**Background**

Panel builders join heavy copper cables on the standard mounting rail in distribution cabinets. Screwed joints need a torque tool and later retightening, and are sometimes left loose. We need a single-pole, high-current DIN rail terminal block that joins two cables end to end. One cable is often fitted weeks after the other, so the open entry must be made safe. Each set includes a short length of rail for a single position.

**Goals**

- Take copper conductors of 25 to 95 mm² at each end: stranded, compacted (from 5.6 mm diameter) or fine-stranded (up to 15 mm).
- Carry 232 A continuously, and 11.4 kA for one second.
- Hold a cable against the standard pulls: 135 N at 25 mm², 351 N at 95 mm². The block must stay on the rail meanwhile.
- Connect and release with a flat screwdriver, 1.0 x 5.5 mm and 150 mm long, with at most 60 N at the hand.
- Need no torque setting and no retightening.
- Allow an unused entry to be closed against fingers and marked as live. The closure must not come out without a tool.
- Let the voltage be measured with the cables connected or an entry closed.

**Constraints**

- Rail: EN 60715 TH 35-7.5, 35 mm over the lips, 7.5 mm high, 1 mm thick. The block must come off with a screwdriver.
- At most 28 mm along the rail, 125 mm along the cables and 125 mm off the panel, in any position of its moving parts, with test leads unplugged.
- 1000 V, 8 kV impulse: 8 mm clearance and 14 mm creepage.
- Dry indoor cabinet, air at -5 to 40 °C.
- 100,000 sets a year.
- The maker moulds plastics and forms metal strip for connectors. No mould may have more than one side slide.

# The design

### What the pulls and currents ask for

The 351 N pull sets the grip. With friction of 0.45 on copper, a flat bar needs 351 / (2 x 0.45) = 390 N on the cable. In a 90° V the two flanks together press 1.41 times as hard as the spring, so 351 / (0.45 x 2.414) = 323 N is enough.

The short-time current is 120 A for each mm² of a 95 mm² cable, so the bar between the cables should have at least that section. The grip must also follow the strands as they settle, which calls for long spring travel.

### Gripping a cable without a screw

| Choice | Alternative at the brief's limits | Why it loses | Taken |
|---|---|---|---|
| Clamp | M8 screw at 6 N m: 6 / (0.2 x 0.008) = 3,750 N | needs a torque tool, and retightening as strands settle | leg springs closed by a lever |
| Spring | one leaf as stiff as the pack, 1.30 mm thick | about 1,620 MPa standing, over the 1,500 MPa yield | four nested leaves |
| Holding it shut | lever parked past dead centre under load | leaves the grip on warm nylon, and kicks when opened | steel latch |
| Seat | flat bar | needs 390 N | V trough |
| Housing | deep box with a flat lid | two closed entries need two slides | two halves, parted through the entries |

The leaves are 0.91, 0.91, 0.76 and 0.61 mm thick, the thinnest in the tightest bend. I estimate 250 N and 1,140 MPa standing on a 13 mm conductor. A single leaf of equal stiffness would see 1.30 / 0.91 times that stress. A 15 mm fine-stranded conductor bends the leaves further; their stress there has to be worked out against the 1,500 MPa before release. A pull draws the slanting legs tighter, which has to supply the rest of the 323 N.

### One metal insert carries current and spring force

The busbar is 1.9 mm copper folded to a trough, 16.4 mm wide inside, with a 5 mm floor and 45° flanks. Conductors over about 12 mm sit on the flanks, thinner ones on the floor. Windows for the housing's keys leave 102 mm², so 232 A gives 2.3 A/mm². One second of 11.4 kA is 112 A/mm² and warms this section by about 1.75e-8 x (1.12e8)² / 3.45e6 = 64 K.

The trough's high walls carry the axles of springs and latch. Once the clamp is shut, the force runs through leaves, cable, busbar, axles and pawl, and hardly any of it reaches the plastic.

A standard 10 mm spring pin tapers at its ends and would miss the 1.9 mm walls. I therefore roll a square-ended sleeve, 20.2 mm long, that bears on their whole thickness.

### Lever and latch share the work

The lever swings 62°. Its nose presses the upper spring legs down with an estimated 500 N until two hooks on the pawl catch wings on the outer leaf. The nose then runs on behind the leaf's knee and parks unloaded. I estimate 7 N m at most, which is 7 / 0.154 = 45 N at the end of the screwdriver.

On the way back the nose swings clear first. A finger on the lever then trips the pawl, so the springs cannot kick the hand. A 0.3 mm return spring lifts the pack, leaving about 17 mm over the trough's floor, and also presses the pawl toward its catch.

### 1000 V inside 25 mm

The width adds up as 20.2 mm of busbar, 0.2 mm of play on each side and two 2.2 mm walls: 25 mm. The seam is a weak path. Behind each clamp a tongue 6 mm high makes current creep up and down it: 2 x 6 plus just over 3 mm of wall is about 15 mm. Grooves in the side faces lengthen the way between neighbours.

### Staying on the rail, and coming off

A pull of 351 N acts about 27 mm above the lips and tries to tip the block off. A catch on a single arm would tilt under that load. Mine hangs on two parallel straps, 1.2 mm thick and 17.6 mm long, and stays level. Clipping on moves it 1.9 mm, a strain of 3 x 1.2 x 1.9 / 17.6² = 2.2% in an even strap; the top 6 mm are narrower, which raises it to about 2.3%. A screwdriver behind its tail draws it out by 2.1 mm.

A rigid shoulder on the closure takes the pull along the cables, so that it doesn't open the catch. On a lip 1 mm thick, a shoulder 2.8 mm wide would see 351 / 2.8 = 125 MPa and dent. Mine is 10 mm wide and sees 35 MPa on average, where moist nylon yields at about 40 MPa. It lies wholly to one side of the cable, though, so its inner edge is pressed harder and may still dent. That leaves 14.9 mm of width for the catch.

### The empty entry and the test point

The cover goes in like a cable. Its blade lies in the trough, and the closed leaves stand in a notch in front of a barb, so the lever must be opened before the cover comes out. With an open front, fingers could pull on the head of a lever that holds no cable. A wall 1.8 mm thick therefore rises in front of each head, as high as its edge, and leaves the socket for the blade.

Yellow alone doesn't say that the entry is live. The cover's panel bears a lightning flash in a triangle, sunk 0.3 mm and printed black. A slot in the cover lets a 2.3 mm test pin through at 40°. The pin bends a bronze strip that is soldered to the busbar.

### Pieces and how they are made

| Piece | Material | Process and what it asks |
|---|---|---|
| Housing body, side closure | PA6 V0 | moulded, drawn along the rail; 0.5° draft, windows behind the snap barbs, no slides |
| 2 levers | PA6-GF30 V0 | moulded; one slide for the tool socket |
| Warning cover | PA6 V0 | moulded; one slide for the notch; mark pad-printed |
| Test sleeve | PA6 V0 | moulded; two core pins meet at a step |
| Busbar | copper ETP, tinned | blanked and folded; 1.6 mm bend radius |
| 2 each of outer, backing, middle, inner and return springs | stainless spring steel 301 | blanked, formed, stress relieved; radii of four thicknesses or more |
| 2 spring axles | stainless spring steel 301 | blanked and rolled, slightly open so that they grip |
| 2 latch pawls | steel DC01 | folded soft, then case hardened and zinc plated |
| 2 test contacts | phosphor bronze, tinned | flat blanks |
| Test pin | brass C360, nickel plated | turned from bar |
| Rail, 45 mm | steel DC01, zinc plated | folded and parted in a progressive die |

Bought: two slotted spring pins, ISO 8752, 2.5 x 20, as pawl axles.

### Building it from the busbar outwards

1. Solder the test contacts to the busbar.
2. Nest each spring pack and hook on its pawl.
3. Lower the packs into the busbar and press in the axles. The insert now holds together by itself.
4. Add both levers, put the body over them and snap on the closure.
5. Clip the block to the rail, open one lever, insert the cover and close the lever.
6. Thread the lead through the sleeve, solder it to the pin, press the pin into the sleeve and plug it in.

### Check against the brief

The model that follows still lacks the copper liner, the narrower trough floor with a stiffer spring pack, the firmer barb and the longer housing ends with the insulated test pin; all four hold up its release.

| Target | Verdict |
|---|---|
| 25 to 95 mm² | Fit met: the throat is 16.2 mm wide for a 15 mm conductor. Latching on 95 mm² is to be tested: I estimate only 0.3 mm to spare once the nylon is moist. If that runs out, the lever's nose must reach further. |
| 232 A; 11.4 kA | Section met, 102 mm². Temperature rise and contacts to be tested. |
| 351 N at 95 mm² | To be tested on the flanks; estimated 356 N, with almost no margin. Probably missed on compacted 95 mm² conductors: at 11 to 12 mm they lie on the floor and need 390 N, while the estimate rests on 356 / (0.45 x 2.414) = 328 N. The floor must shrink from 5 to 4.5 mm, so that they reach the flanks, and a stiffer spring pack has to be worked out. |
| 135 N at 25 mm² | To be tested on normal strand, estimated at the limit. Probably missed on compacted 5.6 mm conductors, which get only about 50 N of contact force. They need 135 / (2 x 0.45) = 150 N, so a tinned copper liner must lift them in the trough; its thickness has to be worked out, and it adds a loose piece and a joint in the current's path. |
| Stays on the rail | To be tested. The rigid shoulder meets the lip over 10 x 1 mm; taking all 351 N it sees 35 MPa on average, not far below the yield of moist nylon. Its edge nearest the cable bears more and may dent, and the pull beside it may turn the block on the rail. The pressure on that edge has to be worked out first; if it passes 40 MPa, the catch must be narrowed for a second shoulder on the cable's other side. |
| 60 N at the hand | To be tested; estimated 45 N with the present springs. The stiffer pack will need more, and must stay within 60 N. |
| No torque setting or retightening | No setting needed: met. Long-term grip to be tested. |
| Entry closed, tool needed | To be tested: notch and barb lock the cover, but a hard pull might still free it. The barb must hold more than a hand can pull, its height to be settled by a pull test. Also to be tested: finger safety, and whether the walls in front of the lever heads keep bare fingers from turning a lever that holds no cable. |
| Marked as live | Met: a flash in a triangle 14 mm wide, black on yellow. |
| Voltage measurable | Access met, with a cable or the cover fitted. Contact to be tested. |
| Rail fit, removal | Fit met: 35.3 mm recess on 35 mm. Release force to be tested. |
| 28 x 125 x 125 mm | Met: 25 mm; 109.8 mm with the cover, 109.8 + 2 x 6 = 121.8 mm once both ends are longer; about 111 mm high with a lever open. |
| 8 kV, 8 and 14 mm | Clearance to be tested with the plug out. Creepage missed at the test sockets if it counts to the end face: only about 10 mm from the test contact. With the plug in, its bare pin comes within about 3 mm of that face, which misses the 8 mm clearance too. Both housing ends, with the catch's toe and the cover's stem, must reach 6 mm further out and be closed above the sockets, which gives about 10 + 6 = 16 mm through bore or seam. The plug's sleeve must insulate the pin down to the contact, in a wider bore. Elsewhere I estimate 14.7 mm at the tightest place. |
| Air at -5 to 40 °C | To be tested at full current, and at -5 °C for the snaps and the rail catch. Parts running at 110 °C would need PA66. |
| 100,000 a year | Processes chosen for it; output to be tested. |
| One slide per mould | Met: one each for lever and cover, none for the others. |

I accept four more weak spots. The set weighs about 275 g, partly because of the high busbar walls and the fourth leaf. Only one cover is supplied, so the other entry is finger-safe only with a cable in it. The test plug must come out before the cover. A row of blocks still needs end brackets.

design.py (build123d, millimetres) builds the pieces and their assembly, and ends with product, the parts list, where each made piece names the folder of its shop programs. Its other words: bodies: what moves as one, the first standing still; joins: how the copies of a body hold; joints: a tree, each at 0 in the pose drawn; after: joints that move first; holds_by: the pair that keeps a setting, or hand, or load; flexible: thin and springy; stops: copies that meet at the end of a range; followers: pushed along until they touch; springs: their two ends; order: each copy with the way it comes from, and how far; show: about six seconds of the product at work; stands: false if it is held, hung or bolted down; mounted: what a wall, door or bench holds; comes_out: pulls right out; bends: pressed aside as the other moves; limbs: a latch, tab or flap that bends as part of its piece; yearly: how many are made in a year; spec: the ratings, loads, sizes and flows of such a product; turn: leaves its place by turning; tools: tool points with their payload.

FILE: design.py
"""High-current lever-spring terminal block (95 mm2, 232 A, 1000 V) on a top-hat rail, with warning cover and test plug.
x runs along the rail, y along the cables. Outlines are (y, z); those of one end are drawn at +y."""
from math import cos, radians, sin, tan

from build123d import *


DRAFT, CORNER_R, LEAD_IN = 0.5, 0.4, 0.5

# Rail: EN 60715 TH 35-7.5
RAIL_W, RAIL_H, RAIL_T, RAIL_TROUGH, RAIL_R, RAIL_L = 35, 7.5, 1, 27, 0.8, 45
RAIL_RUNS = [(RAIL_TROUGH / 2 - RAIL_R - RAIL_T, 90, RAIL_R), (RAIL_H - 2 * (RAIL_R + RAIL_T), -90, RAIL_R), ((RAIL_W - RAIL_TROUGH) / 2 - RAIL_R, 0, 0)]

# Housing
HALF_W, END, WALL = 12.5, 52.75, 2.2
ROOM = HALF_W - WALL  # seam to the inside of a side wall
CHEEK = 8.5  # seam to the faces that guide levers and springs
LAP_X, LAP_Z = 2.5, 17  # the foot reaches past the seam, behind the closure's skirt
LEVER_AT, LEVER_JOURNAL, LEVER_SEAT = (21, 84.5), 9.2, 85
SPRING_AT, SPIGOT_D, SPIGOT_L = (33, 54), 7.8, 4.8  # spigots enter the springs' steel axles
JOURNAL_CORE, CORE_DEPTH, DIMPLE = 6.5, 5.5, 8.5
PEGS, PEG_L, PEG_PLAY = [((43.4, 68.7), 3, 3), (LEVER_AT, 6.4, 3.6)], 5, 0.2  # place, socket, core; the large ones join the half journals
BLIND_AT, BLIND_D, BLIND_WALL = (37.7, 23.5), 3.6, 1.4
SNAPS = [(Location((40.5, 18), 0), 7, 4, 1.2), (Location((44.7, 77.5), 90), 5.6, 2.6, -1)]  # window: place, length, width; where its arm begins
SNAP_T, SNAP_BARB = 1.5, 0.7
FRONT = 45.3  # the wall under the lever's head
GUARD_IN, GUARD_OUT, GUARD_Z = 45.7, 47.5, 82.8  # the wall in front of the head, which keeps fingers off it: its faces and its underside
MARKER_SEAT = [(0, 100), (4.7, 100), (4.7, 98.7), (7, 98.7), (6.7, 97), (15.3, 97), (15, 98.7), (17.4, 98.7), (17.4, 100.9)]
SHOULDER = [MARKER_SEAT[-1], (37, 98.3), (END, 90.5)]
TICKS, TICK_W = [(36.4, 98.5), (37.8, 98), (39.2, 97.5)], 0.6  # on cheeks and lever; they line up when it is closed
LEVER_WINDOW = [(19.5, 103), (19.5, 90), (40, LEVER_SEAT), (GUARD_IN, LEVER_SEAT), (GUARD_IN, 97), (GUARD_OUT, 97), (GUARD_OUT, GUARD_Z),
                (FRONT, GUARD_Z), (FRONT, 78), (55, 78), (55, 103)]
END_RECESS = [(55, 79.4), (42.2, 79.4), (42.2, 71.8), (44.5, 71.8), (46.3, 70), (46.3, 67.3), (44.5, 65.6), (42.2, 65.6), (42.2, 63.2), (46.2, 58.2),
              (47.6, 58.2), (52.3, 62.4), (52.3, 50), (55, 50)]  # round the peg boss and the test socket
ROOF = [(0, 98.2), (2.9, 98.2), (5, 95.5), (15.6, 95.5), (17, 97.2), (18, 97.4), (19.2, 99.2), (28, 98.5), (36, 96.5), (42.5, 93.8)]
DETENT_RIB = [(42.5, 81.5), (37.4, 74.8), (38.3, 72.5)]  # the lever's bead clicks past it
BACK_WALL = [(38.3, 62.2), (40.9, 59.6), (42.4, 56.5), (42.4, 51), (43.3, 49.4), (39.4, 46.1), (38.2, 45.6)]  # cradles the springs
BED = [(38.2, 25.5), (0, 25.5)]  # under the busbar
# A tongue and groove behind each clamp makes the way through the seam longer than the 14 mm of creepage that 1000 V needs
TONGUE, TONGUE_T, TONGUE_H, TONGUE_PLAY = [(40.2, 72), (40.2, 63.2), (44.5, 58), (44.5, 52.3)], 1.2, 6, 0.15
# The funnel narrows to a V throat that stands 0.1 to 0.2 inside the busbar's cut end
FUNNEL = [(38, 44.7), (43, 44.7), (52.3, 51), (55, 51), (55, 21.3), (50, 21.3), (41, 27.7), (38, 27.7)]
THROAT = [(37, 8.1, 25.3), (39, 8.1, 25.3), (56, 11.5, 4)]  # y, half width, z of the V's apex
UNDER_FUNNEL = [(50.9, 19.5), (49.6, 19.5), (40.6, 25.9), (39.8, 25.9), (39.8, 23)]
PAWL_STOP_Z, PAWL_STOP = 66, (9.3, 1.8)  # both pawls rest against this bar
KEY_Y, KEY, KEY_TOP, CABLE_STOP = 22.4, (10.4, 11), 35.5, (3.2, 4)  # bosses that key the busbar; the post between the cables' ends

# Pockets and creepage grooves in the side faces: (outline, depth)
POCKETS = [([(46.6, 80.8), (51, 80.8), (51, 89.5), (46.6, 91.8)], 2.9),
           ([(44, 48.6), (51, 53.4), (51, 59), (44, 52.6)], 5),
           ([(46.4, 50.5), (50.8, 53.5), (50.8, 58.6), (46.4, 54.6)], 8.6),  # its deeper part
           ([(26.4, 32.6), (19.8, 32.6), (18.4, 29.2), (20, 27), (25.2, 26.6)], 3.1)]
GUIDE_ARC, GUIDE_FOOT, GUIDE_DEPTH = [(5.7, 68.5), (14, 67), (22.3, 62)], [(21.5, 60.5), (14.7, 60), (14.7, 55.3), (5.7, 55.3)], 2.4
GUIDE_RIB_AT, GUIDE_RIB = (-9, 55), (2.4, 10)
SKIRT_POCKETS = [((46.1, 8.9), (5.2, 10.6), 8.6), ((31.5, 8.9), (20, 10.6), 0.9), ((-20.2, 16), (15, 5), 0.4)]  # middle, size, depth
RIDGE_NOTCH_AT, RIDGE_NOTCH = (HALF_W, 1, MARKER_SEAT[0][1]), (5.6, 3.5, 1.4)
GROOVES = [[(39.5, 26.8), (39.5, 56.5), (50.7, 68.3)], [(41.8, 23.3), (41.8, 55.7), (50.7, 65.2)], [(44.3, 55.2), (50.7, 62)], [(44.1, 23.3), (44.1, 47.2)]]
EXTRA_GROOVE, GROOVE_DEPTHS = [(-46.4, 23.3), (-46.4, 48.6)], [(0.5, 70), (1.1, 43)]  # depth, up to z
GROOVE_W = 1  # the thinnest blade of a mould

# Foot for EN 60715 TH 35-7.5 and TH 35-15: recess 35.3, hooks 1.6 and 1.9 in behind lips up to 1.5 thick
RECESS, FOOT_Z, NOTCH_Y, NOTCH_Z, HEEL_Z, TOE, HOOK_Z = 17.65, 2, 19, 11, 12, 50.5, RAIL_H - 1.6
FIXED_HOOK = [(-17, FOOT_Z), (-15.9, 4.8), (-15.9, HOOK_Z), (-RECESS, HOOK_Z), (-RECESS, RAIL_H), (-12.5, RAIL_H), (-11.5, NOTCH_Z)]
# The catch hangs on two straps, so it stays level under load. A ramp behind its hook presses on the rail's lip (drawn 0.2 into it),
# and a screwdriver levered on the toe draws its tail outward
STRAP_T, STRAP_Y, STRAP_ROOT, TAIL_Z, GRIP = 1.2, 28, 23, 5.4, 0.95
CATCH = [(12.4, NOTCH_Z), (13, RAIL_H), (15.5, RAIL_H), (15.3, STRAP_ROOT), (RECESS, STRAP_ROOT), (RECESS, HOOK_Z + GRIP), (RECESS - GRIP, HOOK_Z),
         (15.6, HOOK_Z), (15.6, 5.3), (17.8, FOOT_Z), (TOE, FOOT_Z), (TOE, 9), (48.5, 9), (48.5, TAIL_Z), (STRAP_Y, TAIL_Z), (STRAP_Y, STRAP_ROOT),
         (30.5, STRAP_ROOT), (31.2, 13), (TOE, 13)]
STRAP_GAP = [(RECESS + STRAP_T, TAIL_Z), (STRAP_Y - STRAP_T, TAIL_Z), (STRAP_Y - STRAP_T, STRAP_ROOT), (RECESS + STRAP_T, STRAP_ROOT)]

PLUG_TILT, PLUG_OFF, PIN_D, PLUG_SEAT, PLUG_END = 40, 10.55, 2.3, 13, 37.5
PIN_TIP, POINT_D, POINT_L = 1.2, 0.9, 1.4
SHANK_D, SHANK_L, SHANK_PRESS, CUP_D, CUP_L = 3.2, 6, 0.05, 1.8, 4  # knurled shank with a solder cup
COLLAR_D, COLLAR_L, SLEEVE_D, LEAD_D = 5.2, 6.5, 4.6, 2.7  # a test lead is threaded through the sleeve and soldered before the pin is pressed in
PLUG_AT = (0, SPRING_AT[0] + PLUG_OFF * sin(radians(PLUG_TILT)), SPRING_AT[1] - PLUG_OFF * cos(radians(PLUG_TILT)))
PLUG_PLACE = Location(PLUG_AT, (PLUG_TILT - 90, 0, 0))
# Test contact: a strip across the busbar's lugs, soldered to one of them; the pin bends it by CONTACT_PRESS, with 6 N
CONTACT_T, CONTACT_W, CONTACT_AT, CONTACT_PRESS = 0.3, 2.8, 3.2, 0.4
CONTACT_PLACE = PLUG_PLACE * Pos(0, CONTACT_PRESS - CONTACT_T - PIN_D / 2, CONTACT_AT)

# Busbar: a V trough that gathers and wedges the cable, 102 mm2 at its narrowest. Its walls carry the axles of springs and pawls
BAR_T, BAR_R, BAR_INSIDE, BAR_L, BAR_FLOOR, BAR_FLAT, BAR_VEE = 1.9, 1.6, 16.4, 76, 27.5, 5, 45
BAR_SETBACK, BAR_FLANK = BAR_R * tan(radians(BAR_VEE / 2)), (BAR_INSIDE - BAR_FLAT) / 2
BAR_RUNS = [(BAR_FLAT / 2 - BAR_SETBACK, BAR_VEE, BAR_R), (BAR_FLANK / cos(radians(BAR_VEE)) - 2 * BAR_SETBACK, BAR_VEE, BAR_R), (30, 0, 0)]
_, SEAT_Y, SEAT_Z = (CONTACT_PLACE * Pos(0, 0, CONTACT_W / 2)).position
BAR_EDGE = [(0, 54.1), (24, 54.1), (25, 57.3), (29.7, 62), (36.3, 62), (41, 57.3), (41, 53), (SEAT_Y, SEAT_Z),
            (BAR_L / 2, SEAT_Z - (SEAT_Y - BAR_L / 2) * tan(radians(PLUG_TILT)))]
KEY_PLAY, WINDOW_FROM = 0.2, 5.4  # the windows begin so far up the flank
BAR_WINDOWS = [(-KEY_Y, KEY[0] + 2 * KEY_PLAY), (0, CABLE_STOP[0] + 2 * KEY_PLAY), (KEY_Y, KEY[0] + 2 * KEY_PLAY)]  # middle, length
AXLE_L, PAWL_AXLE = 20, (2.5, 0.5)  # a slotted spring pin: diameter, wall
# A split sleeve with square ends, which bears on the whole thickness of both lugs; it is rolled AXLE_FREE degrees more open, and grips them
SPRING_AXLE, AXLE_PRESS, AXLE_WRAP, AXLE_FREE = (10, 0.91), 0.05, 345, 5

# Springs, of strip to EN 10151 1.4310 +C1700, which yields at about 1500 MPa once stress relieved
# Runs are (straight, then a bend in degrees, its inner radius), both ways from the top of the main bend
# From the inside: thickness, length and width of the tip; the tighter its bend, the thinner the leaf
LEAVES = [(0.61, 8.6, 7), (0.76, 7.7, 8), (0.91, 5.8, 9.6), (0.91, 4.8, 11)]
INNER_R, NEST = 5.8, 0.04  # the inner bend is wider than what it holds, for it shrinks as a cable closes it
LEG_RISE, THIGH, KNEE, KNEE_R, SHIN = 8, 14, 22, 3.1, 8.1  # upper leg: the lever's nose climbs to the knee and falls clear behind it
WRAP, LOWER_LEG, KINK, KINK_R = 141, 15.5, 32, 3.7
LEAF_W, NECK_W, NECK_FROM, TAPER_L, WING_L = 16, 12.4, 8, 4, 2.2  # both legs pass between the pawl's hooks, which catch the outer leaf's wings
LEAF_IN = [sum(t + NEST for t, *_ in LEAVES[:n]) for n in range(len(LEAVES))]
PACK_T = LEAF_IN[-1] + LEAVES[-1][0]
LEAF_RUNS = [([(THIGH, KNEE, KNEE_R + d), (SHIN, 0, 0)], [(0, -WRAP, INNER_R + d), (LOWER_LEG, KINK, KINK_R + PACK_T - d - t), (tip, 0, 0)])
             for d, (t, tip, _) in zip(LEAF_IN, LEAVES)]
PACK_PLACE = Pos(0, *SPRING_AT)
# The return spring lifts the pack with its short leg, and with its forked one presses the pawl toward the wings
RETURN_T, RETURN_WRAP, RETURN_FREE, RETURN_TILT, FORK = 0.3, 187.8, 60, 2.15, (8.6, 6.5)  # RETURN_FREE: degrees of preload
RETURN_RUNS = [(12, 0, 0)], [(0, -RETURN_WRAP, SPRING_AXLE[0] / 2 + 0.05), (29, 0, 0)]
RETURN_PLACE = PACK_PLACE * Rot(-RETURN_TILT, 0, 0)

# Pawl, about its axle: a steel clevis with two undercut hooks and a horn for the lever's finger
PAWL_AT, PAWL_T, PAWL_R, PAWL_BORE, PAWL_CORNER = (12.6, 50.9), 1.52, 0.8, 2.7, 0.3
PAWL_BACK, PAWL_FOOT, PAWL_SHOULDER, HORN_W, HORN_TOP = -8, -3.7, 6.1, 8, 23
PAWL_SIDE = [(PAWL_BACK, PAWL_FOOT), (1.6, PAWL_FOOT), (3.8, -1.5), (3.8, 17.8), (3, 17.8), (-1.6, 13), (-1.6, 12.35), (0, 12.55), (0, PAWL_SHOULDER),
             (PAWL_BACK, PAWL_SHOULDER)]
PAWL_RUNS = [(LEAF_W / 2 - PAWL_T - PAWL_R, 90, PAWL_R), (12, 0, 0)]

# Lever, about its pivot; angles count inward from straight down
LEVER_W, HEAD_W, STOP_W, WEB, HUB_R, DRUM_R, BORE = 16.5, 12, 6, 3.4, 6.8, 11.8, 9.4
HEAD = [(14, 7), (13.4, 15), (24.3, 10.4), (24.3, 0.5), (15.5, 0.5)]  # its back stops on the roof's edge
HEAD_ROOT_R = 1  # at the foot of its back
STEPS = [([(15, -3), (26, -3), (26, 6.7), (15, 11.3)], HEAD_W), ([(20.5, -3), (26, -3), (26, 2.9), (20.5, 2.9)], STOP_W),
         ([(-12, -12), (8, -12), (8, -22), (-12, -22)], HEAD_W)]  # the last lets the nose pass between the hooks
ARM_BACK, ARM_THROAT = (4.5, -13.5), (-3.8, -11.3)
ARM_CORE = [(13.5, 5), (13.3, 0.9), (3.3, -12), (-5, -16.6), (-5.6, -16), (-2, -12)]
SOCKET_Y, SOCKET_MOUTH, SOCKET_FLOOR, SOCKET_Z = 18.2, (6.2, 5.6), (5.7, 1.6), 3  # takes a 1.0 x 5.5 blade
# The nose presses the knee 2 mm too far, so that the pawl still drops in when a thick cable stretches the housing, and parks 0.5 clear
NOSE_R, NOSE_REACH, NOSE_PARK = 2.5, 18.8, 21
FINGER = [(6, 168), (20.6, 95), (20.6, 102), (10.5, 154)]  # radius, angle; trips the pawl once the nose has swung clear
DETENT_R, DETENT_T, DETENT_BEAD, DETENT_AT = 18.2, 1.4, 1.45, -55.9  # a sprung tab with a bead parks the lever
LEVER_SWING, PACK_SWING, PAWL_SWING, PLUG_TRAVEL, COVER_TRAVEL = 62, 38.5, 20, 70, 50

# Warning cover, from the block's end face
COVER_W, COVER_T, COVER_Z, COVER_R = 24.4, 2, (46, 83), 4.5
SLOT_W, SLOT_TOP, EDGE_NICK_Z = 5.6, 70, 54.5
PANEL_W, PANEL_Z, PANEL_OUT, PANEL_TILT = 18.8, (23.5, 50), 4.3, 4.5
STEM_RIB_X, STEM_RIBS = 7.1, [(-2, 1.8, 30, 44.7), (14.3, 1.5, 33.6, 44.5)]  # depth, width, underside, top; they fit the throat
BLADE = [(-2, 3, 27.7, 33), (45, 2.1, 28.1, 32.5)]  # lies in the busbar's V
# (depth, z): the closed leaves stand in this notch, and the inner one props against the barb behind it
BLADE_NOTCH = [(27, 34), (29, 29.4), (34.6, 29.4), (40.7, 34)]
BLADE_POINT = [(34.5, 33), (45.5, 29.5), (45.5, 33)]  # the barb passes under the two stiff leaves
# Warning mark, from the top of the tilted panel: a triangle's outer and inner edge, and the flash in it; printed black
MARK_EDGE, MARK_FIELD, MARK_DEPTH = [(-7, -21), (7, -21), (0, -8.9)], [(-5.1, -19.9), (5.1, -19.9), (0, -11.1)], 0.3
MARK_FLASH = [(0.5, -13.4), (-1.4, -16.6), (0.2, -16.6), (-0.6, -19.2), (1.8, -15.8), (0.3, -15.8)]
OTHER_END = Rot(0, 0, 180)


def side(x):
    return Plane.YZ.offset(x)


def flipped(points):
    """The same points at the other end, in the order that continues an outline."""
    return [(-y, z) for y, z in reversed(points) if y]


def whole(points):
    return [p for p in points if p[0]] + flipped(points)


def both(point):
    return [point, (-point[0], point[1])]


def polar(radius, angle):
    return -radius * sin(radians(angle)), -radius * cos(radians(angle))


def outline(foot, *gaps):
    with BuildSketch() as sketch:
        with BuildLine():
            Polyline(flipped(MARKER_SEAT) + MARKER_SEAT[1:])
            ThreePointArc(SHOULDER)
            ThreePointArc(flipped(SHOULDER))
            Polyline((-END, SHOULDER[2][1]), (-END, HEEL_Z), (-NOTCH_Y, FOOT_Z), *foot, (TOE, 14), (END, 16), SHOULDER[2])
        make_face()
        for gap in gaps:
            Polygon(gap, align=None, mode=Mode.SUBTRACT)
    return sketch.sketch


BODY_OUTLINE = outline(FIXED_HOOK + CATCH, STRAP_GAP)
CLOSURE_OUTLINE = outline([(-NOTCH_Y, NOTCH_Z), (NOTCH_Y, NOTCH_Z), (NOTCH_Y, FOOT_Z), (TOE, FOOT_Z)])
HEEL_ROOM = flipped(UNDER_FUNNEL) + [(-50.9, 13.4), (-20.8, 4.4)]  # the foot is cored from the seam
BODY_ROOMS = [HEEL_ROOM + [(-19.5, 4.4), (-19.5, 9.3), (-13.8, 9.3), (-12.8, 12.8), (13.6, 12.8), (13.6, 23)],
              [(32.5, 23), (32.8, 14.6), (49, 14.6), (50.9, 16.6)] + UNDER_FUNNEL]
CLOSURE_ROOMS = [HEEL_ROOM + [(-20.8, 12.8), (20.8, 12.8), (20.8, 3.8), (41.8, 3.8), (41.8, 15.5), (49.8, 15.5), (50.9, 16.6)] + UNDER_FUNNEL]


def funnel():
    with BuildPart() as hollow:
        for y, half, apex in THROAT:
            with BuildSketch(Plane.XZ.offset(-y)):
                Polygon((0, apex), (half, apex + half), (half, 60), (0, 60), align=None)
        loft(ruled=True)
        with BuildSketch(side(0)):
            Polygon(FUNNEL, align=None)
        extrude(amount=ROOM, dir=(1, 0, 0), taper=DRAFT, mode=Mode.INTERSECT)
        mirror(about=Plane.XZ)
    return hollow.part


def rooms(foot_rooms):
    """What is hollow in a housing half: clamp room, end recesses, foot, lever windows, funnels."""
    deep = [whole(ROOF + DETENT_RIB + BACK_WALL + BED), END_RECESS, flipped(END_RECESS), *foot_rooms]
    with BuildPart() as hollow:
        for room, depth in [(room, ROOM) for room in deep] + [(LEVER_WINDOW, CHEEK), (flipped(LEVER_WINDOW), CHEEK)]:
            with BuildSketch(side(0)):
                Polygon(room, align=None)
                if depth == ROOM:
                    fillet(vertices(), CORNER_R)
            extrude(amount=depth, dir=(1, 0, 0), taper=DRAFT)
        add(funnel())
    return hollow.part


def studs(x, at, d, length, taper=DRAFT):
    """A round post with a lead-in at each end of the block, from x toward -x; also the core pin of a hole."""
    with BuildPart() as posts:
        with BuildSketch(side(x)):
            with Locations(both(at)):
                Circle(d / 2)
        extrude(amount=length, dir=(-1, 0, 0), taper=taper)
        chamfer(edges().group_by(Axis.X)[0], LEAD_IN)
    return posts.part


def tongues(width):
    with BuildSketch(side(0)) as sketch:
        for a, b in zip(TONGUE, TONGUE[1:]):
            SlotArc(Edge.make_line(a, b), width)
        mirror(about=Plane.YZ)
    return sketch.sketch


def test_sockets():
    """For a 2.3 mm plug."""
    with BuildPart() as sockets:
        for d, start in [(PIN_D + 0.2, PIN_TIP - 0.2), (COLLAR_D + 0.3, PLUG_SEAT)]:
            with Locations(PLUG_PLACE, OTHER_END * PLUG_PLACE), Locations((0, 0, start)):
                Cylinder(d / 2, PLUG_SEAT, align=(Align.CENTER, Align.CENTER, Align.MIN))
    return sockets.part


def shell(profile, foot_rooms):
    """What the two housing halves share, from the seam toward +x."""
    with BuildSketch() as guides:
        with BuildLine():
            ThreePointArc(GUIDE_ARC)
            Polyline(GUIDE_ARC[2], *GUIDE_FOOT, GUIDE_ARC[0])
        make_face()
        mirror(about=Plane.YZ)
    with BuildPart() as half:
        with BuildSketch(side(0)):
            add(profile)
        extrude(amount=HALF_W, dir=(1, 0, 0), taper=DRAFT)
        add(rooms(foot_rooms), mode=Mode.SUBTRACT)
        # Lever journals, spigots, bosses behind the blind holes, stops of pawls and cables
        add(studs(ROOM, LEVER_AT, LEVER_JOURNAL, ROOM))
        add(studs(ROOM, SPRING_AT, SPIGOT_D, SPIGOT_L))
        add(studs(ROOM, BLIND_AT, BLIND_D + 2 * BLIND_WALL, SPIGOT_L))
        with BuildSketch(side(ROOM)):
            with Locations((0, PAWL_STOP_Z)):
                SlotOverall(*PAWL_STOP)
            with Locations((0, KEY_TOP)):
                RectangleRounded(*CABLE_STOP, CORNER_R, align=(Align.CENTER, Align.MAX))
        extrude(amount=ROOM, dir=(-1, 0, 0), taper=DRAFT)
        # Thrust rings of the levers, spring guides, busbar keys
        with BuildSketch(side(ROOM)):
            offset(guides.sketch, 1.1, kind=Kind.INTERSECTION)
            with Locations(both(LEVER_AT)):
                Circle(HUB_R)
            with Locations(both((KEY_Y, KEY_TOP))):
                Rectangle(*KEY, align=(Align.CENTER, Align.MAX))
        extrude(amount=ROOM - CHEEK, dir=(-1, 0, 0))
        # Side face: cored journals, blind holes, pockets, grooves
        for at, d in [(LEVER_AT, JOURNAL_CORE), (SPRING_AT, JOURNAL_CORE), (BLIND_AT, BLIND_D), PEGS[0][:2]]:
            add(studs(HALF_W, at, d, CORE_DEPTH, taper=4 if at == SPRING_AT else DRAFT), mode=Mode.SUBTRACT)
        with Locations(side(HALF_W - 2.5)), Locations(both(LEVER_AT)):
            Cone(JOURNAL_CORE / 2 - 0.2, DIMPLE / 2, 2.5, align=(Align.CENTER, Align.CENTER, Align.MIN), mode=Mode.SUBTRACT)
        for pocket, depth in POCKETS:
            with BuildSketch(side(HALF_W)):
                Polygon(pocket, align=None)
                Polygon(flipped(pocket), align=None)
                fillet(vertices(), CORNER_R)
            extrude(amount=depth, dir=(-1, 0, 0), taper=DRAFT, mode=Mode.SUBTRACT)
        with BuildSketch(side(HALF_W)):
            add(guides.sketch)
            with Locations(GUIDE_RIB_AT):
                Rectangle(*GUIDE_RIB, mode=Mode.SUBTRACT)
        extrude(amount=GUIDE_DEPTH, dir=(-1, 0, 0), mode=Mode.SUBTRACT)
        for depth, top in GROOVE_DEPTHS:
            with BuildSketch(side(HALF_W)):
                for path in GROOVES + [flipped(g) for g in GROOVES] + [EXTRA_GROOVE]:
                    for a, b in zip(path, path[1:]):
                        SlotArc(Edge.make_line(a, b), GROOVE_W)
                Rectangle(2 * END, 2 * top, mode=Mode.INTERSECT)
            extrude(amount=depth, dir=(-1, 0, 0), mode=Mode.SUBTRACT)
        with Locations(side(HALF_W)), Locations((0, SPRING_AT[1])):
            Hole(1, 1)
        with BuildSketch(side(HALF_W)):
            with Locations([p for tick in TICKS for p in both(tick)]):
                Circle(TICK_W / 2)
        extrude(amount=HALF_W - CHEEK + 0.5, dir=(-1, 0, 0), taper=DRAFT, mode=Mode.SUBTRACT)
    return half.part


def at_snaps(x, span):
    """A rectangle at each of the four snaps. span turns a snap's sizes into (from, to, width) along its window."""
    with BuildSketch(side(x)) as sketch:
        for place, *sizes in SNAPS:
            start, end, width = span(*sizes)
            with Locations(place), Locations(((start + end) / 2, 0)):
                Rectangle(end - start, width)
        mirror(about=Plane.YZ)
    return sketch.sketch


def barb_windows():
    """The ways through the side wall to the backs of the barbs."""
    windows = at_snaps(HALF_W, lambda length, width, arm: (-length / 2, arm + 0.2, width))
    return extrude(windows, HALF_W + ROOM + 0.05, dir=(-1, 0, 0), taper=DRAFT, mode=Mode.PRIVATE)


def make_housing_body():
    with BuildPart() as body:
        add(shell(BODY_OUTLINE, BODY_ROOMS))
        # The foot runs on under the closure
        with BuildSketch(side(0)):
            add(BODY_OUTLINE)
            Rectangle(3 * END, 2 * LAP_Z, mode=Mode.INTERSECT)
            for room in BODY_ROOMS:
                Polygon(room, align=None, mode=Mode.SUBTRACT)
        extrude(amount=LAP_X - 0.1, dir=(-1, 0, 0), taper=DRAFT)
        # Seam tongues, and locating pegs that are cored from outside
        extrude(tongues(TONGUE_T), TONGUE_H, dir=(-1, 0, 0), taper=DRAFT)
        for at, socket, core in PEGS:
            add(studs(0, at, socket - PEG_PLAY, PEG_L))
            add(studs(HALF_W, at, core, HALF_W + (PEG_L - 2 if core < socket else -2)), mode=Mode.SUBTRACT)
        add(test_sockets(), mode=Mode.SUBTRACT)
        # Snap arms, buttressed as far as the seam, with their lead-ins and barbs
        buttresses = at_snaps(ROOM, lambda length, width, arm: (arm + 0.5, arm + SNAP_T + 2, width - 0.8))
        extrude(buttresses, ROOM - 0.2, dir=(-1, 0, 0), taper=DRAFT)
        arms = at_snaps(ROOM, lambda length, width, arm: (arm - SNAP_BARB - 0.2, arm + SNAP_T + 0.2, width - 0.4))
        extrude(arms, ROOM + HALF_W - 0.2, dir=(-1, 0, 0), taper=DRAFT)
        lead_ins = at_snaps(-HALF_W, lambda length, width, arm: (arm - 5, arm + 0.5, width + 4))
        extrude(lead_ins, 1.5, dir=(1, 0, 0), taper=45, mode=Mode.SUBTRACT)
        add(barb_windows(), mode=Mode.SUBTRACT)
        # Notch in the top ridge
        with Locations(RIDGE_NOTCH_AT):
            Box(*RIDGE_NOTCH, mode=Mode.SUBTRACT)
    return body.part


def foot_lap():
    """The room that the body's foot takes in the closure."""
    with BuildPart() as lap:
        with BuildSketch(side(0)):
            Rectangle(2 * END + 2, 2 * LAP_Z + 0.2)
        extrude(amount=LAP_X, dir=(1, 0, 0), taper=DRAFT)
    return lap.part


def make_side_closure():
    with BuildPart() as closure:
        add(shell(CLOSURE_OUTLINE, CLOSURE_ROOMS))
        add(foot_lap(), mode=Mode.SUBTRACT)
        # Grooves and sockets for the body's tongues and pegs
        extrude(tongues(TONGUE_T + 2 * TONGUE_PLAY), TONGUE_H + TONGUE_PLAY, dir=(1, 0, 0), taper=DRAFT, mode=Mode.SUBTRACT)
        for at, socket, _ in PEGS:
            add(mirror(studs(0, at, socket, PEG_L + 0.5), Plane.YZ, mode=Mode.PRIVATE), mode=Mode.SUBTRACT)
        add(test_sockets(), mode=Mode.SUBTRACT)
        # Snap windows
        pads = at_snaps(ROOM, lambda length, width, arm: (-length / 2 - 1.2, arm + SNAP_T + 2, width + 2.6))
        extrude(pads, ROOM - CHEEK, dir=(-1, 0, 0))
        windows = at_snaps(HALF_W, lambda length, width, arm: (-length / 2, length / 2, width))
        extrude(windows, WALL, dir=(-1, 0, 0), mode=Mode.SUBTRACT)
        passages = at_snaps(ROOM, lambda length, width, arm: (arm - 0.15, arm + SNAP_T + 0.8, width))
        extrude(passages, ROOM - CHEEK, dir=(-1, 0, 0), mode=Mode.SUBTRACT)
        # A rigid shoulder takes the rail's lip, so that a pull on a cable doesn't open the catch
        with BuildSketch(side(LAP_X)):
            Polygon((RECESS, NOTCH_Z + 1), (RECESS, RAIL_H - 2), (NOTCH_Y + 1, FOOT_Z + 0.5), (NOTCH_Y + 1, NOTCH_Z + 1), align=None)
        extrude(amount=HALF_W - LAP_X, dir=(1, 0, 0), taper=DRAFT)
        # Skirt: pocket beside the catch, sunk panel, rating field
        for at, size, depth in SKIRT_POCKETS:
            with BuildSketch(side(HALF_W)):
                with Locations(at):
                    RectangleRounded(*size, 0.6)
            extrude(amount=depth, dir=(-1, 0, 0), taper=DRAFT, mode=Mode.SUBTRACT)
        mirror(about=Plane.YZ, mode=Mode.REPLACE)
    return closure.part


def make_lever():
    """Its nose swings the springs down until the pawl catches them; at the end of the way back its finger trips the pawl."""
    nose = [Vector(polar(NOSE_REACH, NOSE_PARK)) + polar(NOSE_R, a) for a in (-25, 50, 130)]
    with BuildPart() as lever:
        with BuildSketch(side(0)):
            with BuildLine():
                ThreePointArc([polar(DRUM_R, a) for a in (150, 180, 200)])
                Polyline(polar(DRUM_R, 200), *HEAD, ARM_BACK, nose[0])
                ThreePointArc(nose)
                Polyline(nose[2], ARM_THROAT, polar(HUB_R - 1, 40), polar(HUB_R - 1, 150), polar(DRUM_R, 150))
            make_face()
            fillet(vertices().sort_by_distance(HEAD[0])[0], HEAD_ROOT_R)
        extrude(amount=LEVER_W / 2, dir=(1, 0, 0), taper=DRAFT)
        with BuildSketch(side(0)):
            Circle(HUB_R)
        extrude(amount=LEVER_W / 2, dir=(1, 0, 0), taper=DRAFT)
        with BuildSketch(side(0)):
            Polygon([polar(*point) for point in FINGER], align=None)
        extrude(amount=HORN_W / 2, dir=(1, 0, 0), taper=DRAFT)
        with BuildSketch(side(LEVER_W / 2)):
            with Locations([(y - LEVER_AT[0], z - LEVER_AT[1] + 0.1) for y, z in TICKS]):
                Circle(TICK_W / 2)
        extrude(amount=LEVER_W / 2, dir=(-1, 0, 0), taper=DRAFT, mode=Mode.SUBTRACT)
        # Steps under the head's lip, beside its stop and beside the nose
        for step, width in STEPS:
            with BuildSketch(side(LEVER_W / 2)):
                Polygon(step, align=None)
            extrude(amount=(LEVER_W - width) / 2, dir=(-1, 0, 0), taper=DRAFT, mode=Mode.SUBTRACT)
        # Detent tab under the head
        with BuildSketch(side(0)):
            Circle(DETENT_R)
            Circle(DETENT_R - DETENT_T, mode=Mode.SUBTRACT)
            Polygon((0, 0), polar(2 * DETENT_R, DETENT_AT), polar(2 * DETENT_R, -95), align=None, mode=Mode.INTERSECT)
            with Locations(polar(DETENT_R - DETENT_T + DETENT_BEAD - 0.1, DETENT_AT)):
                Circle(DETENT_BEAD)
        extrude(amount=HEAD_W / 2 - 0.2, dir=(1, 0, 0), taper=DRAFT)
        # Drum and arm are cored to a web
        with BuildSketch(side(LEVER_W / 2)):
            Polygon((0, 0), *[polar(DRUM_R - 1.9, a) for a in (162, 180, 200)], *ARM_CORE, align=None)
            Circle(HUB_R - 0.2, mode=Mode.SUBTRACT)
        extrude(amount=(LEVER_W - WEB) / 2, dir=(-1, 0, 0), taper=DRAFT, mode=Mode.SUBTRACT)
        with BuildSketch(side(LEVER_W / 2)):
            Circle(BORE / 2)
        extrude(amount=LEVER_W / 2, dir=(-1, 0, 0), taper=DRAFT, mode=Mode.SUBTRACT)
        mirror(about=Plane.YZ)
        add(tool_socket(), mode=Mode.SUBTRACT)
    return lever.part


def tool_socket():
    with BuildPart() as socket:
        for z, size in [(SOCKET_Z, SOCKET_FLOOR), (HEAD[1][1], SOCKET_MOUTH)]:
            with BuildSketch(Plane.XY.offset(z)):
                with Locations((0, SOCKET_Y)):
                    RectangleRounded(*size, 0.5)
        loft()
    return socket.part


def leg(start, heading, runs, t):
    """The middle line of a bent strip."""
    with BuildLine() as line:
        for length, turn, radius in runs:
            if length:
                start = PolarLine(start, length, heading) @ 1
            if turn:
                start = JernArc(start, (cos(radians(heading)), sin(radians(heading))), radius + t / 2, turn) @ 1
                heading += turn
    return line.edges(), start


def leaf(runs, t, width):
    """A leg spring about its axle, and the tips of its upper and lower leg."""
    top = polar(runs[1][0][2] + t / 2, 180 + LEG_RISE)
    (upper, upper_tip), (lower, lower_tip) = leg(top, 180 - LEG_RISE, runs[0], t), leg(top, -LEG_RISE, runs[1], t)
    with BuildPart() as spring:
        with BuildSketch(side(0)):
            trace(upper + lower, t)
        extrude(amount=width / 2, both=True)
    return spring.part, (upper_tip.X, upper_tip.Y), (lower_tip.X, lower_tip.Y)


def along(point, heading):
    """The plane of a spring's leg, with y in its heading."""
    return Plane(Location((0, *point), (heading, 0, 0)))


def clamp_leaf(n):
    t, _, tip_w = LEAVES[n]
    strip, _, tip = leaf(LEAF_RUNS[n], t, LEAF_W)
    radius, down = INNER_R + LEAF_IN[n] + t / 2, LEG_RISE + WRAP
    with BuildPart() as spring:
        add(strip)
        # Both legs are necked
        for plane in (along(polar(radius, 180 + LEG_RISE), 180 - LEG_RISE), along(polar(radius, 180 + down), -down)):
            with BuildSketch(plane):
                Polygon((LEAF_W / 2, NECK_FROM), (LEAF_W, 40), (NECK_W / 2, 40), (NECK_W / 2, NECK_FROM + TAPER_L), align=None)
                mirror(about=Plane.YZ)
            extrude(amount=8, both=True, mode=Mode.SUBTRACT)
        # The clamping edge narrows to enter the busbar's V
        with BuildSketch(along(tip, KINK - down)):
            Polygon((tip_w / 2, 0), (NECK_W / 2, -TAPER_L), (LEAF_W, 1), (tip_w / 2, 1), align=None)
            mirror(about=Plane.YZ)
        extrude(amount=t, both=True, mode=Mode.SUBTRACT)
    return spring.part


def make_inner_spring():
    return clamp_leaf(0)


def make_middle_spring():
    return clamp_leaf(1)


def make_backing_spring():
    return clamp_leaf(2)


def make_outer_spring():
    t = LEAVES[3][0]
    with BuildPart() as spring:
        add(clamp_leaf(3))
        with Locations(along(leaf(LEAF_RUNS[3], t, LEAF_W)[1], KNEE - LEG_RISE)):
            Box(LEAF_W, WING_L, t, align=(Align.CENTER, Align.MIN, Align.CENTER))
    return spring.part


def make_return_spring():
    strip, _, tip = leaf(RETURN_RUNS, RETURN_T, NECK_W)
    with BuildPart() as spring:
        add(strip)
        with BuildSketch(along(tip, -LEG_RISE - RETURN_WRAP)):
            RectangleRounded(FORK[0], 2 * FORK[1], 1)
        extrude(amount=RETURN_T, both=True, mode=Mode.SUBTRACT)
    return spring.part


def make_latch_pawl():
    with BuildPart() as pawl:
        with BuildSketch():
            trace(leg((0, PAWL_BACK + PAWL_T / 2), 0, PAWL_RUNS, PAWL_T)[0], PAWL_T)
            mirror(about=Plane.YZ)
        extrude(amount=HORN_TOP, both=True)
        with BuildSketch(side(0)):
            Polygon(PAWL_SIDE, align=None)
            fillet(vertices().filter_by(lambda v: v.X > PAWL_BACK + 1), PAWL_CORNER)
            Circle(PAWL_BORE / 2, mode=Mode.SUBTRACT)
        extrude(amount=LEAF_W, both=True, mode=Mode.INTERSECT)
        with Locations((0, PAWL_BACK, 0)):
            Box(HORN_W, PAWL_T, HORN_TOP, align=(Align.CENTER, Align.MIN, Align.MIN))
    return pawl.part


def make_busbar():
    with BuildPart() as bar:
        with BuildSketch(Plane.XZ):
            trace(leg((0, BAR_FLOOR - BAR_T / 2), 0, BAR_RUNS, BAR_T)[0], BAR_T)
            mirror(about=Plane.YZ)
        extrude(amount=END, both=True)
        with BuildSketch(side(0)):
            Polygon(whole(BAR_EDGE + [(BAR_L / 2, 0)]), align=None)
            for at, (d, _) in [(SPRING_AT, SPRING_AXLE), (PAWL_AT, PAWL_AXLE)]:
                with Locations(both(at)):
                    Circle(d / 2, mode=Mode.SUBTRACT)
        extrude(amount=HALF_W, both=True, mode=Mode.INTERSECT)
        # Windows through the upper bends take the housing's keys and its cable stop
        square = [Vector(BAR_FLAT / 2, BAR_FLOOR) + Vector(WINDOW_FROM, off).rotate(Axis.Z, BAR_VEE) for off in (1, -2 * BAR_T)]
        for y, length in BAR_WINDOWS:
            with BuildSketch(Plane.XZ.offset(y)):
                Polygon(*square, (HALF_W, KEY_TOP + KEY_PLAY), (square[0].X, KEY_TOP + KEY_PLAY), align=None)
                mirror(about=Plane.YZ)
            extrude(amount=length / 2, both=True, mode=Mode.SUBTRACT)
    return bar.part


def make_spring_axle():
    """As fitted, along x, with its slot toward -y."""
    d, wall = SPRING_AXLE
    with BuildPart() as axle:
        with BuildSketch(side(0)):
            with BuildLine():
                CenterArc((0, 0), (d + AXLE_PRESS - wall) / 2, -AXLE_WRAP / 2, AXLE_WRAP)
            trace(line_width=wall)
        extrude(amount=BAR_INSIDE / 2 + BAR_T, both=True)
    return axle.part


def make_pawl_axle():
    """As fitted, along x, with its slot toward -y."""
    d, wall = PAWL_AXLE
    with BuildPart() as pin:
        Cylinder(d / 2, AXLE_L, rotation=(0, 90, 0))
        chamfer(edges().filter_by(GeomType.CIRCLE), wall / 2)
        Cylinder(d / 2 - wall, AXLE_L, rotation=(0, 90, 0), mode=Mode.SUBTRACT)
        Box(AXLE_L, d, wall, align=(Align.CENTER, Align.MAX, Align.CENTER), mode=Mode.SUBTRACT)
    return pin.part


def make_test_contact():
    with BuildPart() as contact:
        Box(BAR_INSIDE + 2 * BAR_T, CONTACT_T, CONTACT_W, align=(Align.CENTER, Align.MIN, Align.CENTER))
    return contact.part


def panel_outline():
    with BuildSketch(Plane.XZ) as sketch:
        with Locations((0, sum(PANEL_Z) / 2)):
            RectangleRounded(PANEL_W, PANEL_Z[1] - PANEL_Z[0], COVER_R)
    return sketch.sketch


def make_warning_cover():
    front = Plane(Location((0, -PANEL_OUT, PANEL_Z[1]), (90 + PANEL_TILT, 0, 0)))
    with BuildPart() as cover:
        # Tilted lower panel
        extrude(panel_outline(), PANEL_OUT + 1, taper=DRAFT)
        split(bisect_by=front, keep=Keep.BOTTOM)
        fillet(faces().sort_by(Axis.Y)[0].edges(), 0.8)
        with BuildSketch(side(0)):
            back = [(COVER_T - PANEL_OUT + (PANEL_Z[1] - z) * tan(radians(PANEL_TILT)), z) for z in (COVER_Z[0] - 0.2, PANEL_Z[0] - 1)]
            Polygon(*back, (1, back[1][1]), (1, back[0][1] + 0.1), align=None)
        extrude(amount=COVER_W / 2, both=True, mode=Mode.SUBTRACT)
        # Upper plate with the test slot
        with BuildPart():
            with BuildSketch(Plane.XZ):
                with Locations((0, sum(COVER_Z) / 2)):
                    Rectangle(COVER_W, COVER_Z[1] - COVER_Z[0])
                fillet(vertices().group_by(Axis.Y)[-1], COVER_R)
                fillet(vertices().group_by(Axis.Y)[0], 1.5)
            extrude(amount=COVER_T, taper=DRAFT)
            fillet(faces().sort_by(Axis.Y)[0].edges(), 0.8)
        with BuildSketch(Plane.XZ):
            with Locations((0, PANEL_Z[1] + 0.3)):
                Rectangle(SLOT_W, SLOT_TOP - PANEL_Z[1], align=(Align.CENTER, Align.MIN))
            fillet(vertices().group_by(Axis.Y)[-1], SLOT_W / 2 - 0.1)
            fillet(vertices().group_by(Axis.Y)[0], 1)
            with Locations(both((COVER_W / 2, EDGE_NICK_Z))):
                Circle(0.7)
        extrude(amount=COVER_T, mode=Mode.SUBTRACT)
        with BuildSketch(Plane.XZ):
            with Locations((0, (COVER_Z[0] + PANEL_Z[1]) / 2)):
                SlotOverall(2 * STEM_RIB_X - 3, 1.6)
        extrude(amount=COVER_T, mode=Mode.SUBTRACT)  # cores out the overlap
        # Stem: two ribs fit the throat, the blade goes under the springs
        for x, rows in [(0, BLADE), (STEM_RIB_X, STEM_RIBS), (-STEM_RIB_X, STEM_RIBS)]:
            for depth, width, low, high in rows:
                with BuildSketch(Plane.XZ.offset(-depth)):
                    with Locations((x, (low + high) / 2)):
                        Rectangle(width, high - low)
            loft(ruled=True)
        with BuildSketch(side(0)):
            Polygon(BLADE_NOTCH, align=None)
            Polygon(BLADE_POINT, align=None)
        extrude(amount=BLADE[0][1], both=True, mode=Mode.SUBTRACT)
        # Warning mark, sunk in the direction of the mould's draw
        with BuildSketch(front):
            Polygon(MARK_EDGE, align=None)
            Polygon(MARK_FIELD, align=None, mode=Mode.SUBTRACT)
            Polygon(MARK_FLASH, align=None)
        extrude(amount=MARK_DEPTH, dir=(0, 1, 0), mode=Mode.SUBTRACT)
    return cover.part


def make_test_pin():
    with BuildPart() as pin:
        with BuildSketch(Plane.XZ):
            Polygon((0, PIN_TIP), (POINT_D / 2, PIN_TIP), (PIN_D / 2, PIN_TIP + POINT_L), (PIN_D / 2, PLUG_SEAT), (SHANK_D / 2, PLUG_SEAT),
                    (SHANK_D / 2, PLUG_SEAT + SHANK_L - 0.3), (SHANK_D / 2 - 0.15, PLUG_SEAT + SHANK_L), (CUP_D / 2, PLUG_SEAT + SHANK_L),
                    (CUP_D / 2, PLUG_SEAT + SHANK_L - CUP_L), (0, PLUG_SEAT + SHANK_L - CUP_L - CUP_D / 2 / tan(radians(59))), align=None)
        revolve()
    return pin.part


def make_test_sleeve():
    bore, step = (SHANK_D - SHANK_PRESS) / 2, PLUG_SEAT + SHANK_L
    with BuildPart() as sleeve:
        with BuildSketch(Plane.XZ):
            Polygon((bore, PLUG_SEAT), (COLLAR_D / 2, PLUG_SEAT), (COLLAR_D / 2 - 0.06, PLUG_SEAT + COLLAR_L), (SLEEVE_D / 2, PLUG_SEAT + COLLAR_L + 0.5),
                    (SLEEVE_D / 2 - 0.17, PLUG_END), (LEAD_D / 2 + 0.17, PLUG_END), (LEAD_D / 2, step), (bore, step), align=None)
        revolve()
    return sleeve.part


def make_rail():
    with BuildPart() as rail:
        with BuildSketch(side(0)):
            trace(leg((0, RAIL_T / 2), 0, RAIL_RUNS, RAIL_T)[0], RAIL_T)
            mirror(about=Plane.YZ)
        extrude(amount=RAIL_L / 2, both=True)
    return rail.part

if __name__ == "__main__":
    lever, pawl, back, contact = make_lever(), make_latch_pawl(), make_return_spring(), make_test_contact()
    inner, middle, backing, outer = make_inner_spring(), make_middle_spring(), make_backing_spring(), make_outer_spring()
    spring_axle, pawl_axle = make_spring_axle(), make_pawl_axle()
    ends = [OTHER_END, Location()]
    assembly = Compound(children=[
        Location() * make_rail(),  # Rail-1
        Location() * make_housing_body(),  # Housing body-1
        Location() * make_side_closure(),  # Side closure-1
        Location() * make_busbar(),  # Busbar-1
        *[end * CONTACT_PLACE * contact for end in ends],  # Test contact
        *[end * Pos(0, *PAWL_AT) * pawl for end in ends],  # Latch pawl
        *[end * Pos(0, *PAWL_AT) * pawl_axle for end in ends],  # Pawl axle
        *[end * PACK_PLACE * spring_axle for end in ends],  # Spring axle
        *[end * PACK_PLACE * outer for end in ends],  # Outer spring
        *[end * PACK_PLACE * backing for end in ends],  # Backing spring
        *[end * PACK_PLACE * middle for end in ends],  # Middle spring
        *[end * PACK_PLACE * inner for end in ends],  # Inner spring
        *[end * RETURN_PLACE * back for end in ends],  # Return spring
        *[end * Pos(0, *LEVER_AT) * lever for end in ends],  # Lever
        Pos(0, -END, 0) * make_warning_cover(),  # Warning cover-1
        OTHER_END * PLUG_PLACE * make_test_pin(),  # Test pin-1
        OTHER_END * PLUG_PLACE * make_test_sleeve(),  # Test sleeve-1
    ])

GREY = "#b4b6b5 plastic"
STRIP = {"material": "stainless spring steel 301", "finish": "stainless steel"}
ENDS = [("near", 1, -1), ("far", 2, 1)]  # name, copy, sign of y
LAYERS = ["Outer", "Backing", "Middle", "Inner"]
PLUG_WAY = [0, -cos(radians(PLUG_TILT)), sin(radians(PLUG_TILT))]
RETURN_TIPS = [(RETURN_PLACE * Pos(0, *tip)).position for tip in leaf(RETURN_RUNS, RETURN_T, NECK_W)[1:]]


def point(sign, y, z):
    return [0, sign * y, z]


product = {
    "name": "High-current DIN rail terminal block",
    "yearly": 100000,
    "pieces": {
        "Rail": {"folder": "rail", "material": "steel DC01", "finish": "zinc steel"},
        "Housing body": {"folder": "housing_body", "material": "PA6 V0", "finish": GREY},
        "Side closure": {"folder": "side_closure", "material": "PA6 V0", "finish": GREY},
        "Busbar": {"folder": "busbar", "material": "copper ETP", "finish": "tin"},
        "Test contact": {"folder": "test_contact", "material": "phosphor bronze", "finish": "tin", "flexible": True},
        "Latch pawl": {"folder": "latch_pawl", "material": "steel DC01", "finish": "zinc steel"},
        "Pawl axle": {"bought": "slotted spring pin ISO 8752 2.5 x 20, heavy duty", "grams": 0.5, "material": "spring steel", "finish": "oiled spring steel"},
        "Spring axle": {"folder": "spring_axle", **STRIP},
        "Outer spring": {"folder": "outer_spring", **STRIP},
        "Backing spring": {"folder": "backing_spring", **STRIP},
        "Middle spring": {"folder": "middle_spring", "flexible": True, **STRIP},
        "Inner spring": {"folder": "inner_spring", "flexible": True, **STRIP},
        "Return spring": {"folder": "return_spring", "flexible": True, **STRIP},
        "Lever": {"folder": "lever", "material": "PA6-GF30 V0", "finish": "#f5860a plastic"},
        "Warning cover": {"folder": "warning_cover", "material": "PA6 V0", "finish": "#ecda08 plastic"},
        "Test pin": {"folder": "test_pin", "material": "brass C360", "finish": "nickel"},
        "Test sleeve": {"folder": "test_sleeve", "material": "PA6 V0", "finish": "#b92a10 plastic"},
    },
    "bodies": {
        "block": ["Housing body-1"],
        **{f"{end} lever": [f"Lever-{n}"] for end, n, _ in ENDS},
        # A pack turns as one; on a cable its leaves bend, slide on each other and press with 85 to 250 N
        **{f"{end} clamp": [f"{layer} spring-{n}" for layer in LAYERS] for end, n, _ in ENDS},
        **{f"{end} latch": [f"Latch pawl-{n}"] for end, n, _ in ENDS},
        "cover": ["Warning cover-1"],
        "plug": ["Test pin-1", "Test sleeve-1"],
    },
    "joins": [["Side closure-1", "Housing body-1", "snap"], ["Rail-1", "Housing body-1", "snap"], ["Test pin-1", "Test sleeve-1", "press"],
              *[[f"{piece}-{n}", "Busbar-1", join] for _, n, _ in ENDS
                for piece, join in [("Spring axle", "press"), ("Pawl axle", "press"), ("Test contact", "solder")]]],
    "joints": [
        *[{"name": f"{end} lever", "type": "hinge", "on": "block", "moves": f"{end} lever", "at": point(s, *LEVER_AT), "axis": [s, 0, 0],
           "range": [0, LEVER_SWING], "holds_by": [f"Outer spring-{n}", f"Lever-{n}"]} for end, n, s in ENDS],
        # Below 0 the nose passes the knee; over a cable or the cover only the upper legs go so far
        *[{"name": f"{end} clamp", "type": "hinge", "on": "block", "moves": f"{end} clamp", "at": point(s, *SPRING_AT), "axis": [-s, 0, 0],
           "range": [-8, PACK_SWING]} for end, n, s in ENDS],
        *[{"name": f"{end} latch", "type": "hinge", "on": "block", "moves": f"{end} latch", "at": point(s, *PAWL_AT), "axis": [-s, 0, 0],
           "range": [0, PAWL_SWING]} for end, n, s in ENDS],
        {"name": "plug", "type": "slide", "on": "block", "moves": "plug", "at": point(-1, *PLUG_AT[1:]), "axis": PLUG_WAY, "range": [0, PLUG_TRAVEL],
         "comes_out": True, "holds_by": ["Test contact-1", "Test pin-1"]},
        {"name": "cover", "type": "slide", "on": "block", "moves": "cover", "at": point(-1, END, BAR_FLOOR), "axis": [0, -1, 0], "range": [0, COVER_TRAVEL],
         "comes_out": True, "holds_by": ["Inner spring-1", "Warning cover-1"], "after": {"plug": PLUG_TRAVEL, "near lever": LEVER_SWING}},
    ],
    "limbs": [
        # The two straps keep the catch level as it swings outward
        {"name": "rail catch", "of": "Housing body-1", "box": [[-LAP_X, 15.55, 1], [HALF_W + 1, TOE + 1, 12.8]], "at": [0, RECESS + STRAP_T / 2, STRAP_ROOT],
         "axis": [1, 0, 0], "range": [0, 6.9]},
        *[{"name": f"{end} detent", "of": f"Lever-{n}", "box": [[-HEAD_W / 2, 13.4, -13], [HEAD_W / 2, 21, -2.2]],
           "at": point(s, LEVER_AT[0] + DETENT_R - DETENT_T / 2, LEVER_AT[1] - 1), "axis": [-s, 0, 0], "range": [0, 4]} for end, n, s in ENDS],
    ],
    "followers": [f for end, n, _ in ENDS for f in (
        {"joint": f"{end} detent", "between": [f"{end} detent", "Housing body-1"], "toward": -1},
        {"joint": f"{end} latch", "between": [f"Latch pawl-{n}", f"Lever-{n}"], "toward": -1},
        {"joint": f"{end} clamp", "between": [f"Outer spring-{n}", f"Lever-{n}", f"Latch pawl-{n}"], "toward": 1})],
    "stops": [{"joint": f"{end} lever", "at": at, "between": [f"Lever-{n}", "Housing body-1"]} for end, n, _ in ENDS for at in (0, LEVER_SWING)],
    "bends": [*[[f"{layer} spring-1", "Warning cover-1"] for layer in LAYERS[2:]], ["Test contact-1", "Test pin-1"]],
    "springs": [{"copy": f"Return spring-{n}", "from": [f"{end} latch", point(s, RETURN_TIPS[1].Y, RETURN_TIPS[1].Z)],
                 "to": [f"{end} clamp", point(s, RETURN_TIPS[0].Y, RETURN_TIPS[0].Z)]} for end, n, s in ENDS],
    "order": [
        {"put": ["Busbar-1"]},
        *[step for end, n, s in ENDS for step in (
            {"put": [f"Test contact-{n}"], "from": [0, s, -1], "travel": 15},
            {"group": f"{end} pack", "steps": [
                {"put": [f"Outer spring-{n}"]},
                *[{"put": [f"{layer} spring-{n}"], "from": [1, 0, 0], "travel": 25} for layer in LAYERS[1:] + ["Return"]],
                {"put": [f"Latch pawl-{n}"], "path": [[0, 1.5 * s, 0], [0, 0, -50]]}]},
            {"put": [f"@{end} pack"], "from": [0, 0, 1], "travel": 40},
            {"put": [f"Spring axle-{n}", f"Pawl axle-{n}"], "from": [1, 0, 0], "travel": 25})],
        {"put": ["Lever-1", "Lever-2"], "from": [0, 0, 1], "travel": 30},
        {"put": ["Housing body-1"], "from": [1, 0, 0], "travel": 30},
        {"put": ["Side closure-1"], "from": [-1, 0, 0], "travel": 30},
        {"put": ["Rail-1"], "turn": {"at": point(-1, RAIL_W / 2, RAIL_H - RAIL_T / 2), "axis": [-1, 0, 0], "angle": 11}, "path": [[0, 2, 0], [0, 0, -20]]},
        {"put": ["Warning cover-1"], "from": [0, -1, 0], "travel": 55},
        {"group": "test plug", "steps": [{"put": ["Test sleeve-1"]}, {"put": ["Test pin-1"], "from": [-v for v in PLUG_WAY], "travel": 10}]},
        {"put": ["@test plug"], "from": PLUG_WAY, "travel": 30},
    ],
    "show": [{"move": {"plug": PLUG_TRAVEL}, "seconds": 0.8}, {"move": {"near lever": LEVER_SWING, "far lever": LEVER_SWING}, "seconds": 1.4},
             {"move": {"cover": COVER_TRAVEL}, "seconds": 0.9}, {"move": {"cover": 0}, "seconds": 0.9},
             {"move": {"near lever": 0, "far lever": 0}, "seconds": 1.4}, {"move": {"plug": 0}, "seconds": 0.8}],
    "stands": False,
    "mounted": ["Rail-1"],
    "spec": {
        "mates": [["Housing body-1", "DIN foot"], ["Rail-1", "DIN rail"]],
        "swap": {"pull": [0, 0, 1], "grip": "Housing body-1", "release": "rail catch", "live": False, "tools": True},
        "volts": 1000, "amps": 232, "hz": 50, "ka": 11.4, "bil_kv": 8, "watts_lost": 7.54,
        "ip": 20,  # only with a cable or a cover in each entry
        "grams": 275,  # with rail, cover and plug
        "loads": [*[{"on": "Housing body-1", "newtons": 15, "way": way} for way in ([0, 0, 1], [0, -1, 0])],
                  {"joint": "near lever", "newton_metres": 7},
                  {"on": "Busbar-1", "newtons": 351, "way": [0, -1, 0]}],  # a pull on a 95 mm2 cable, which the springs share
    },
}
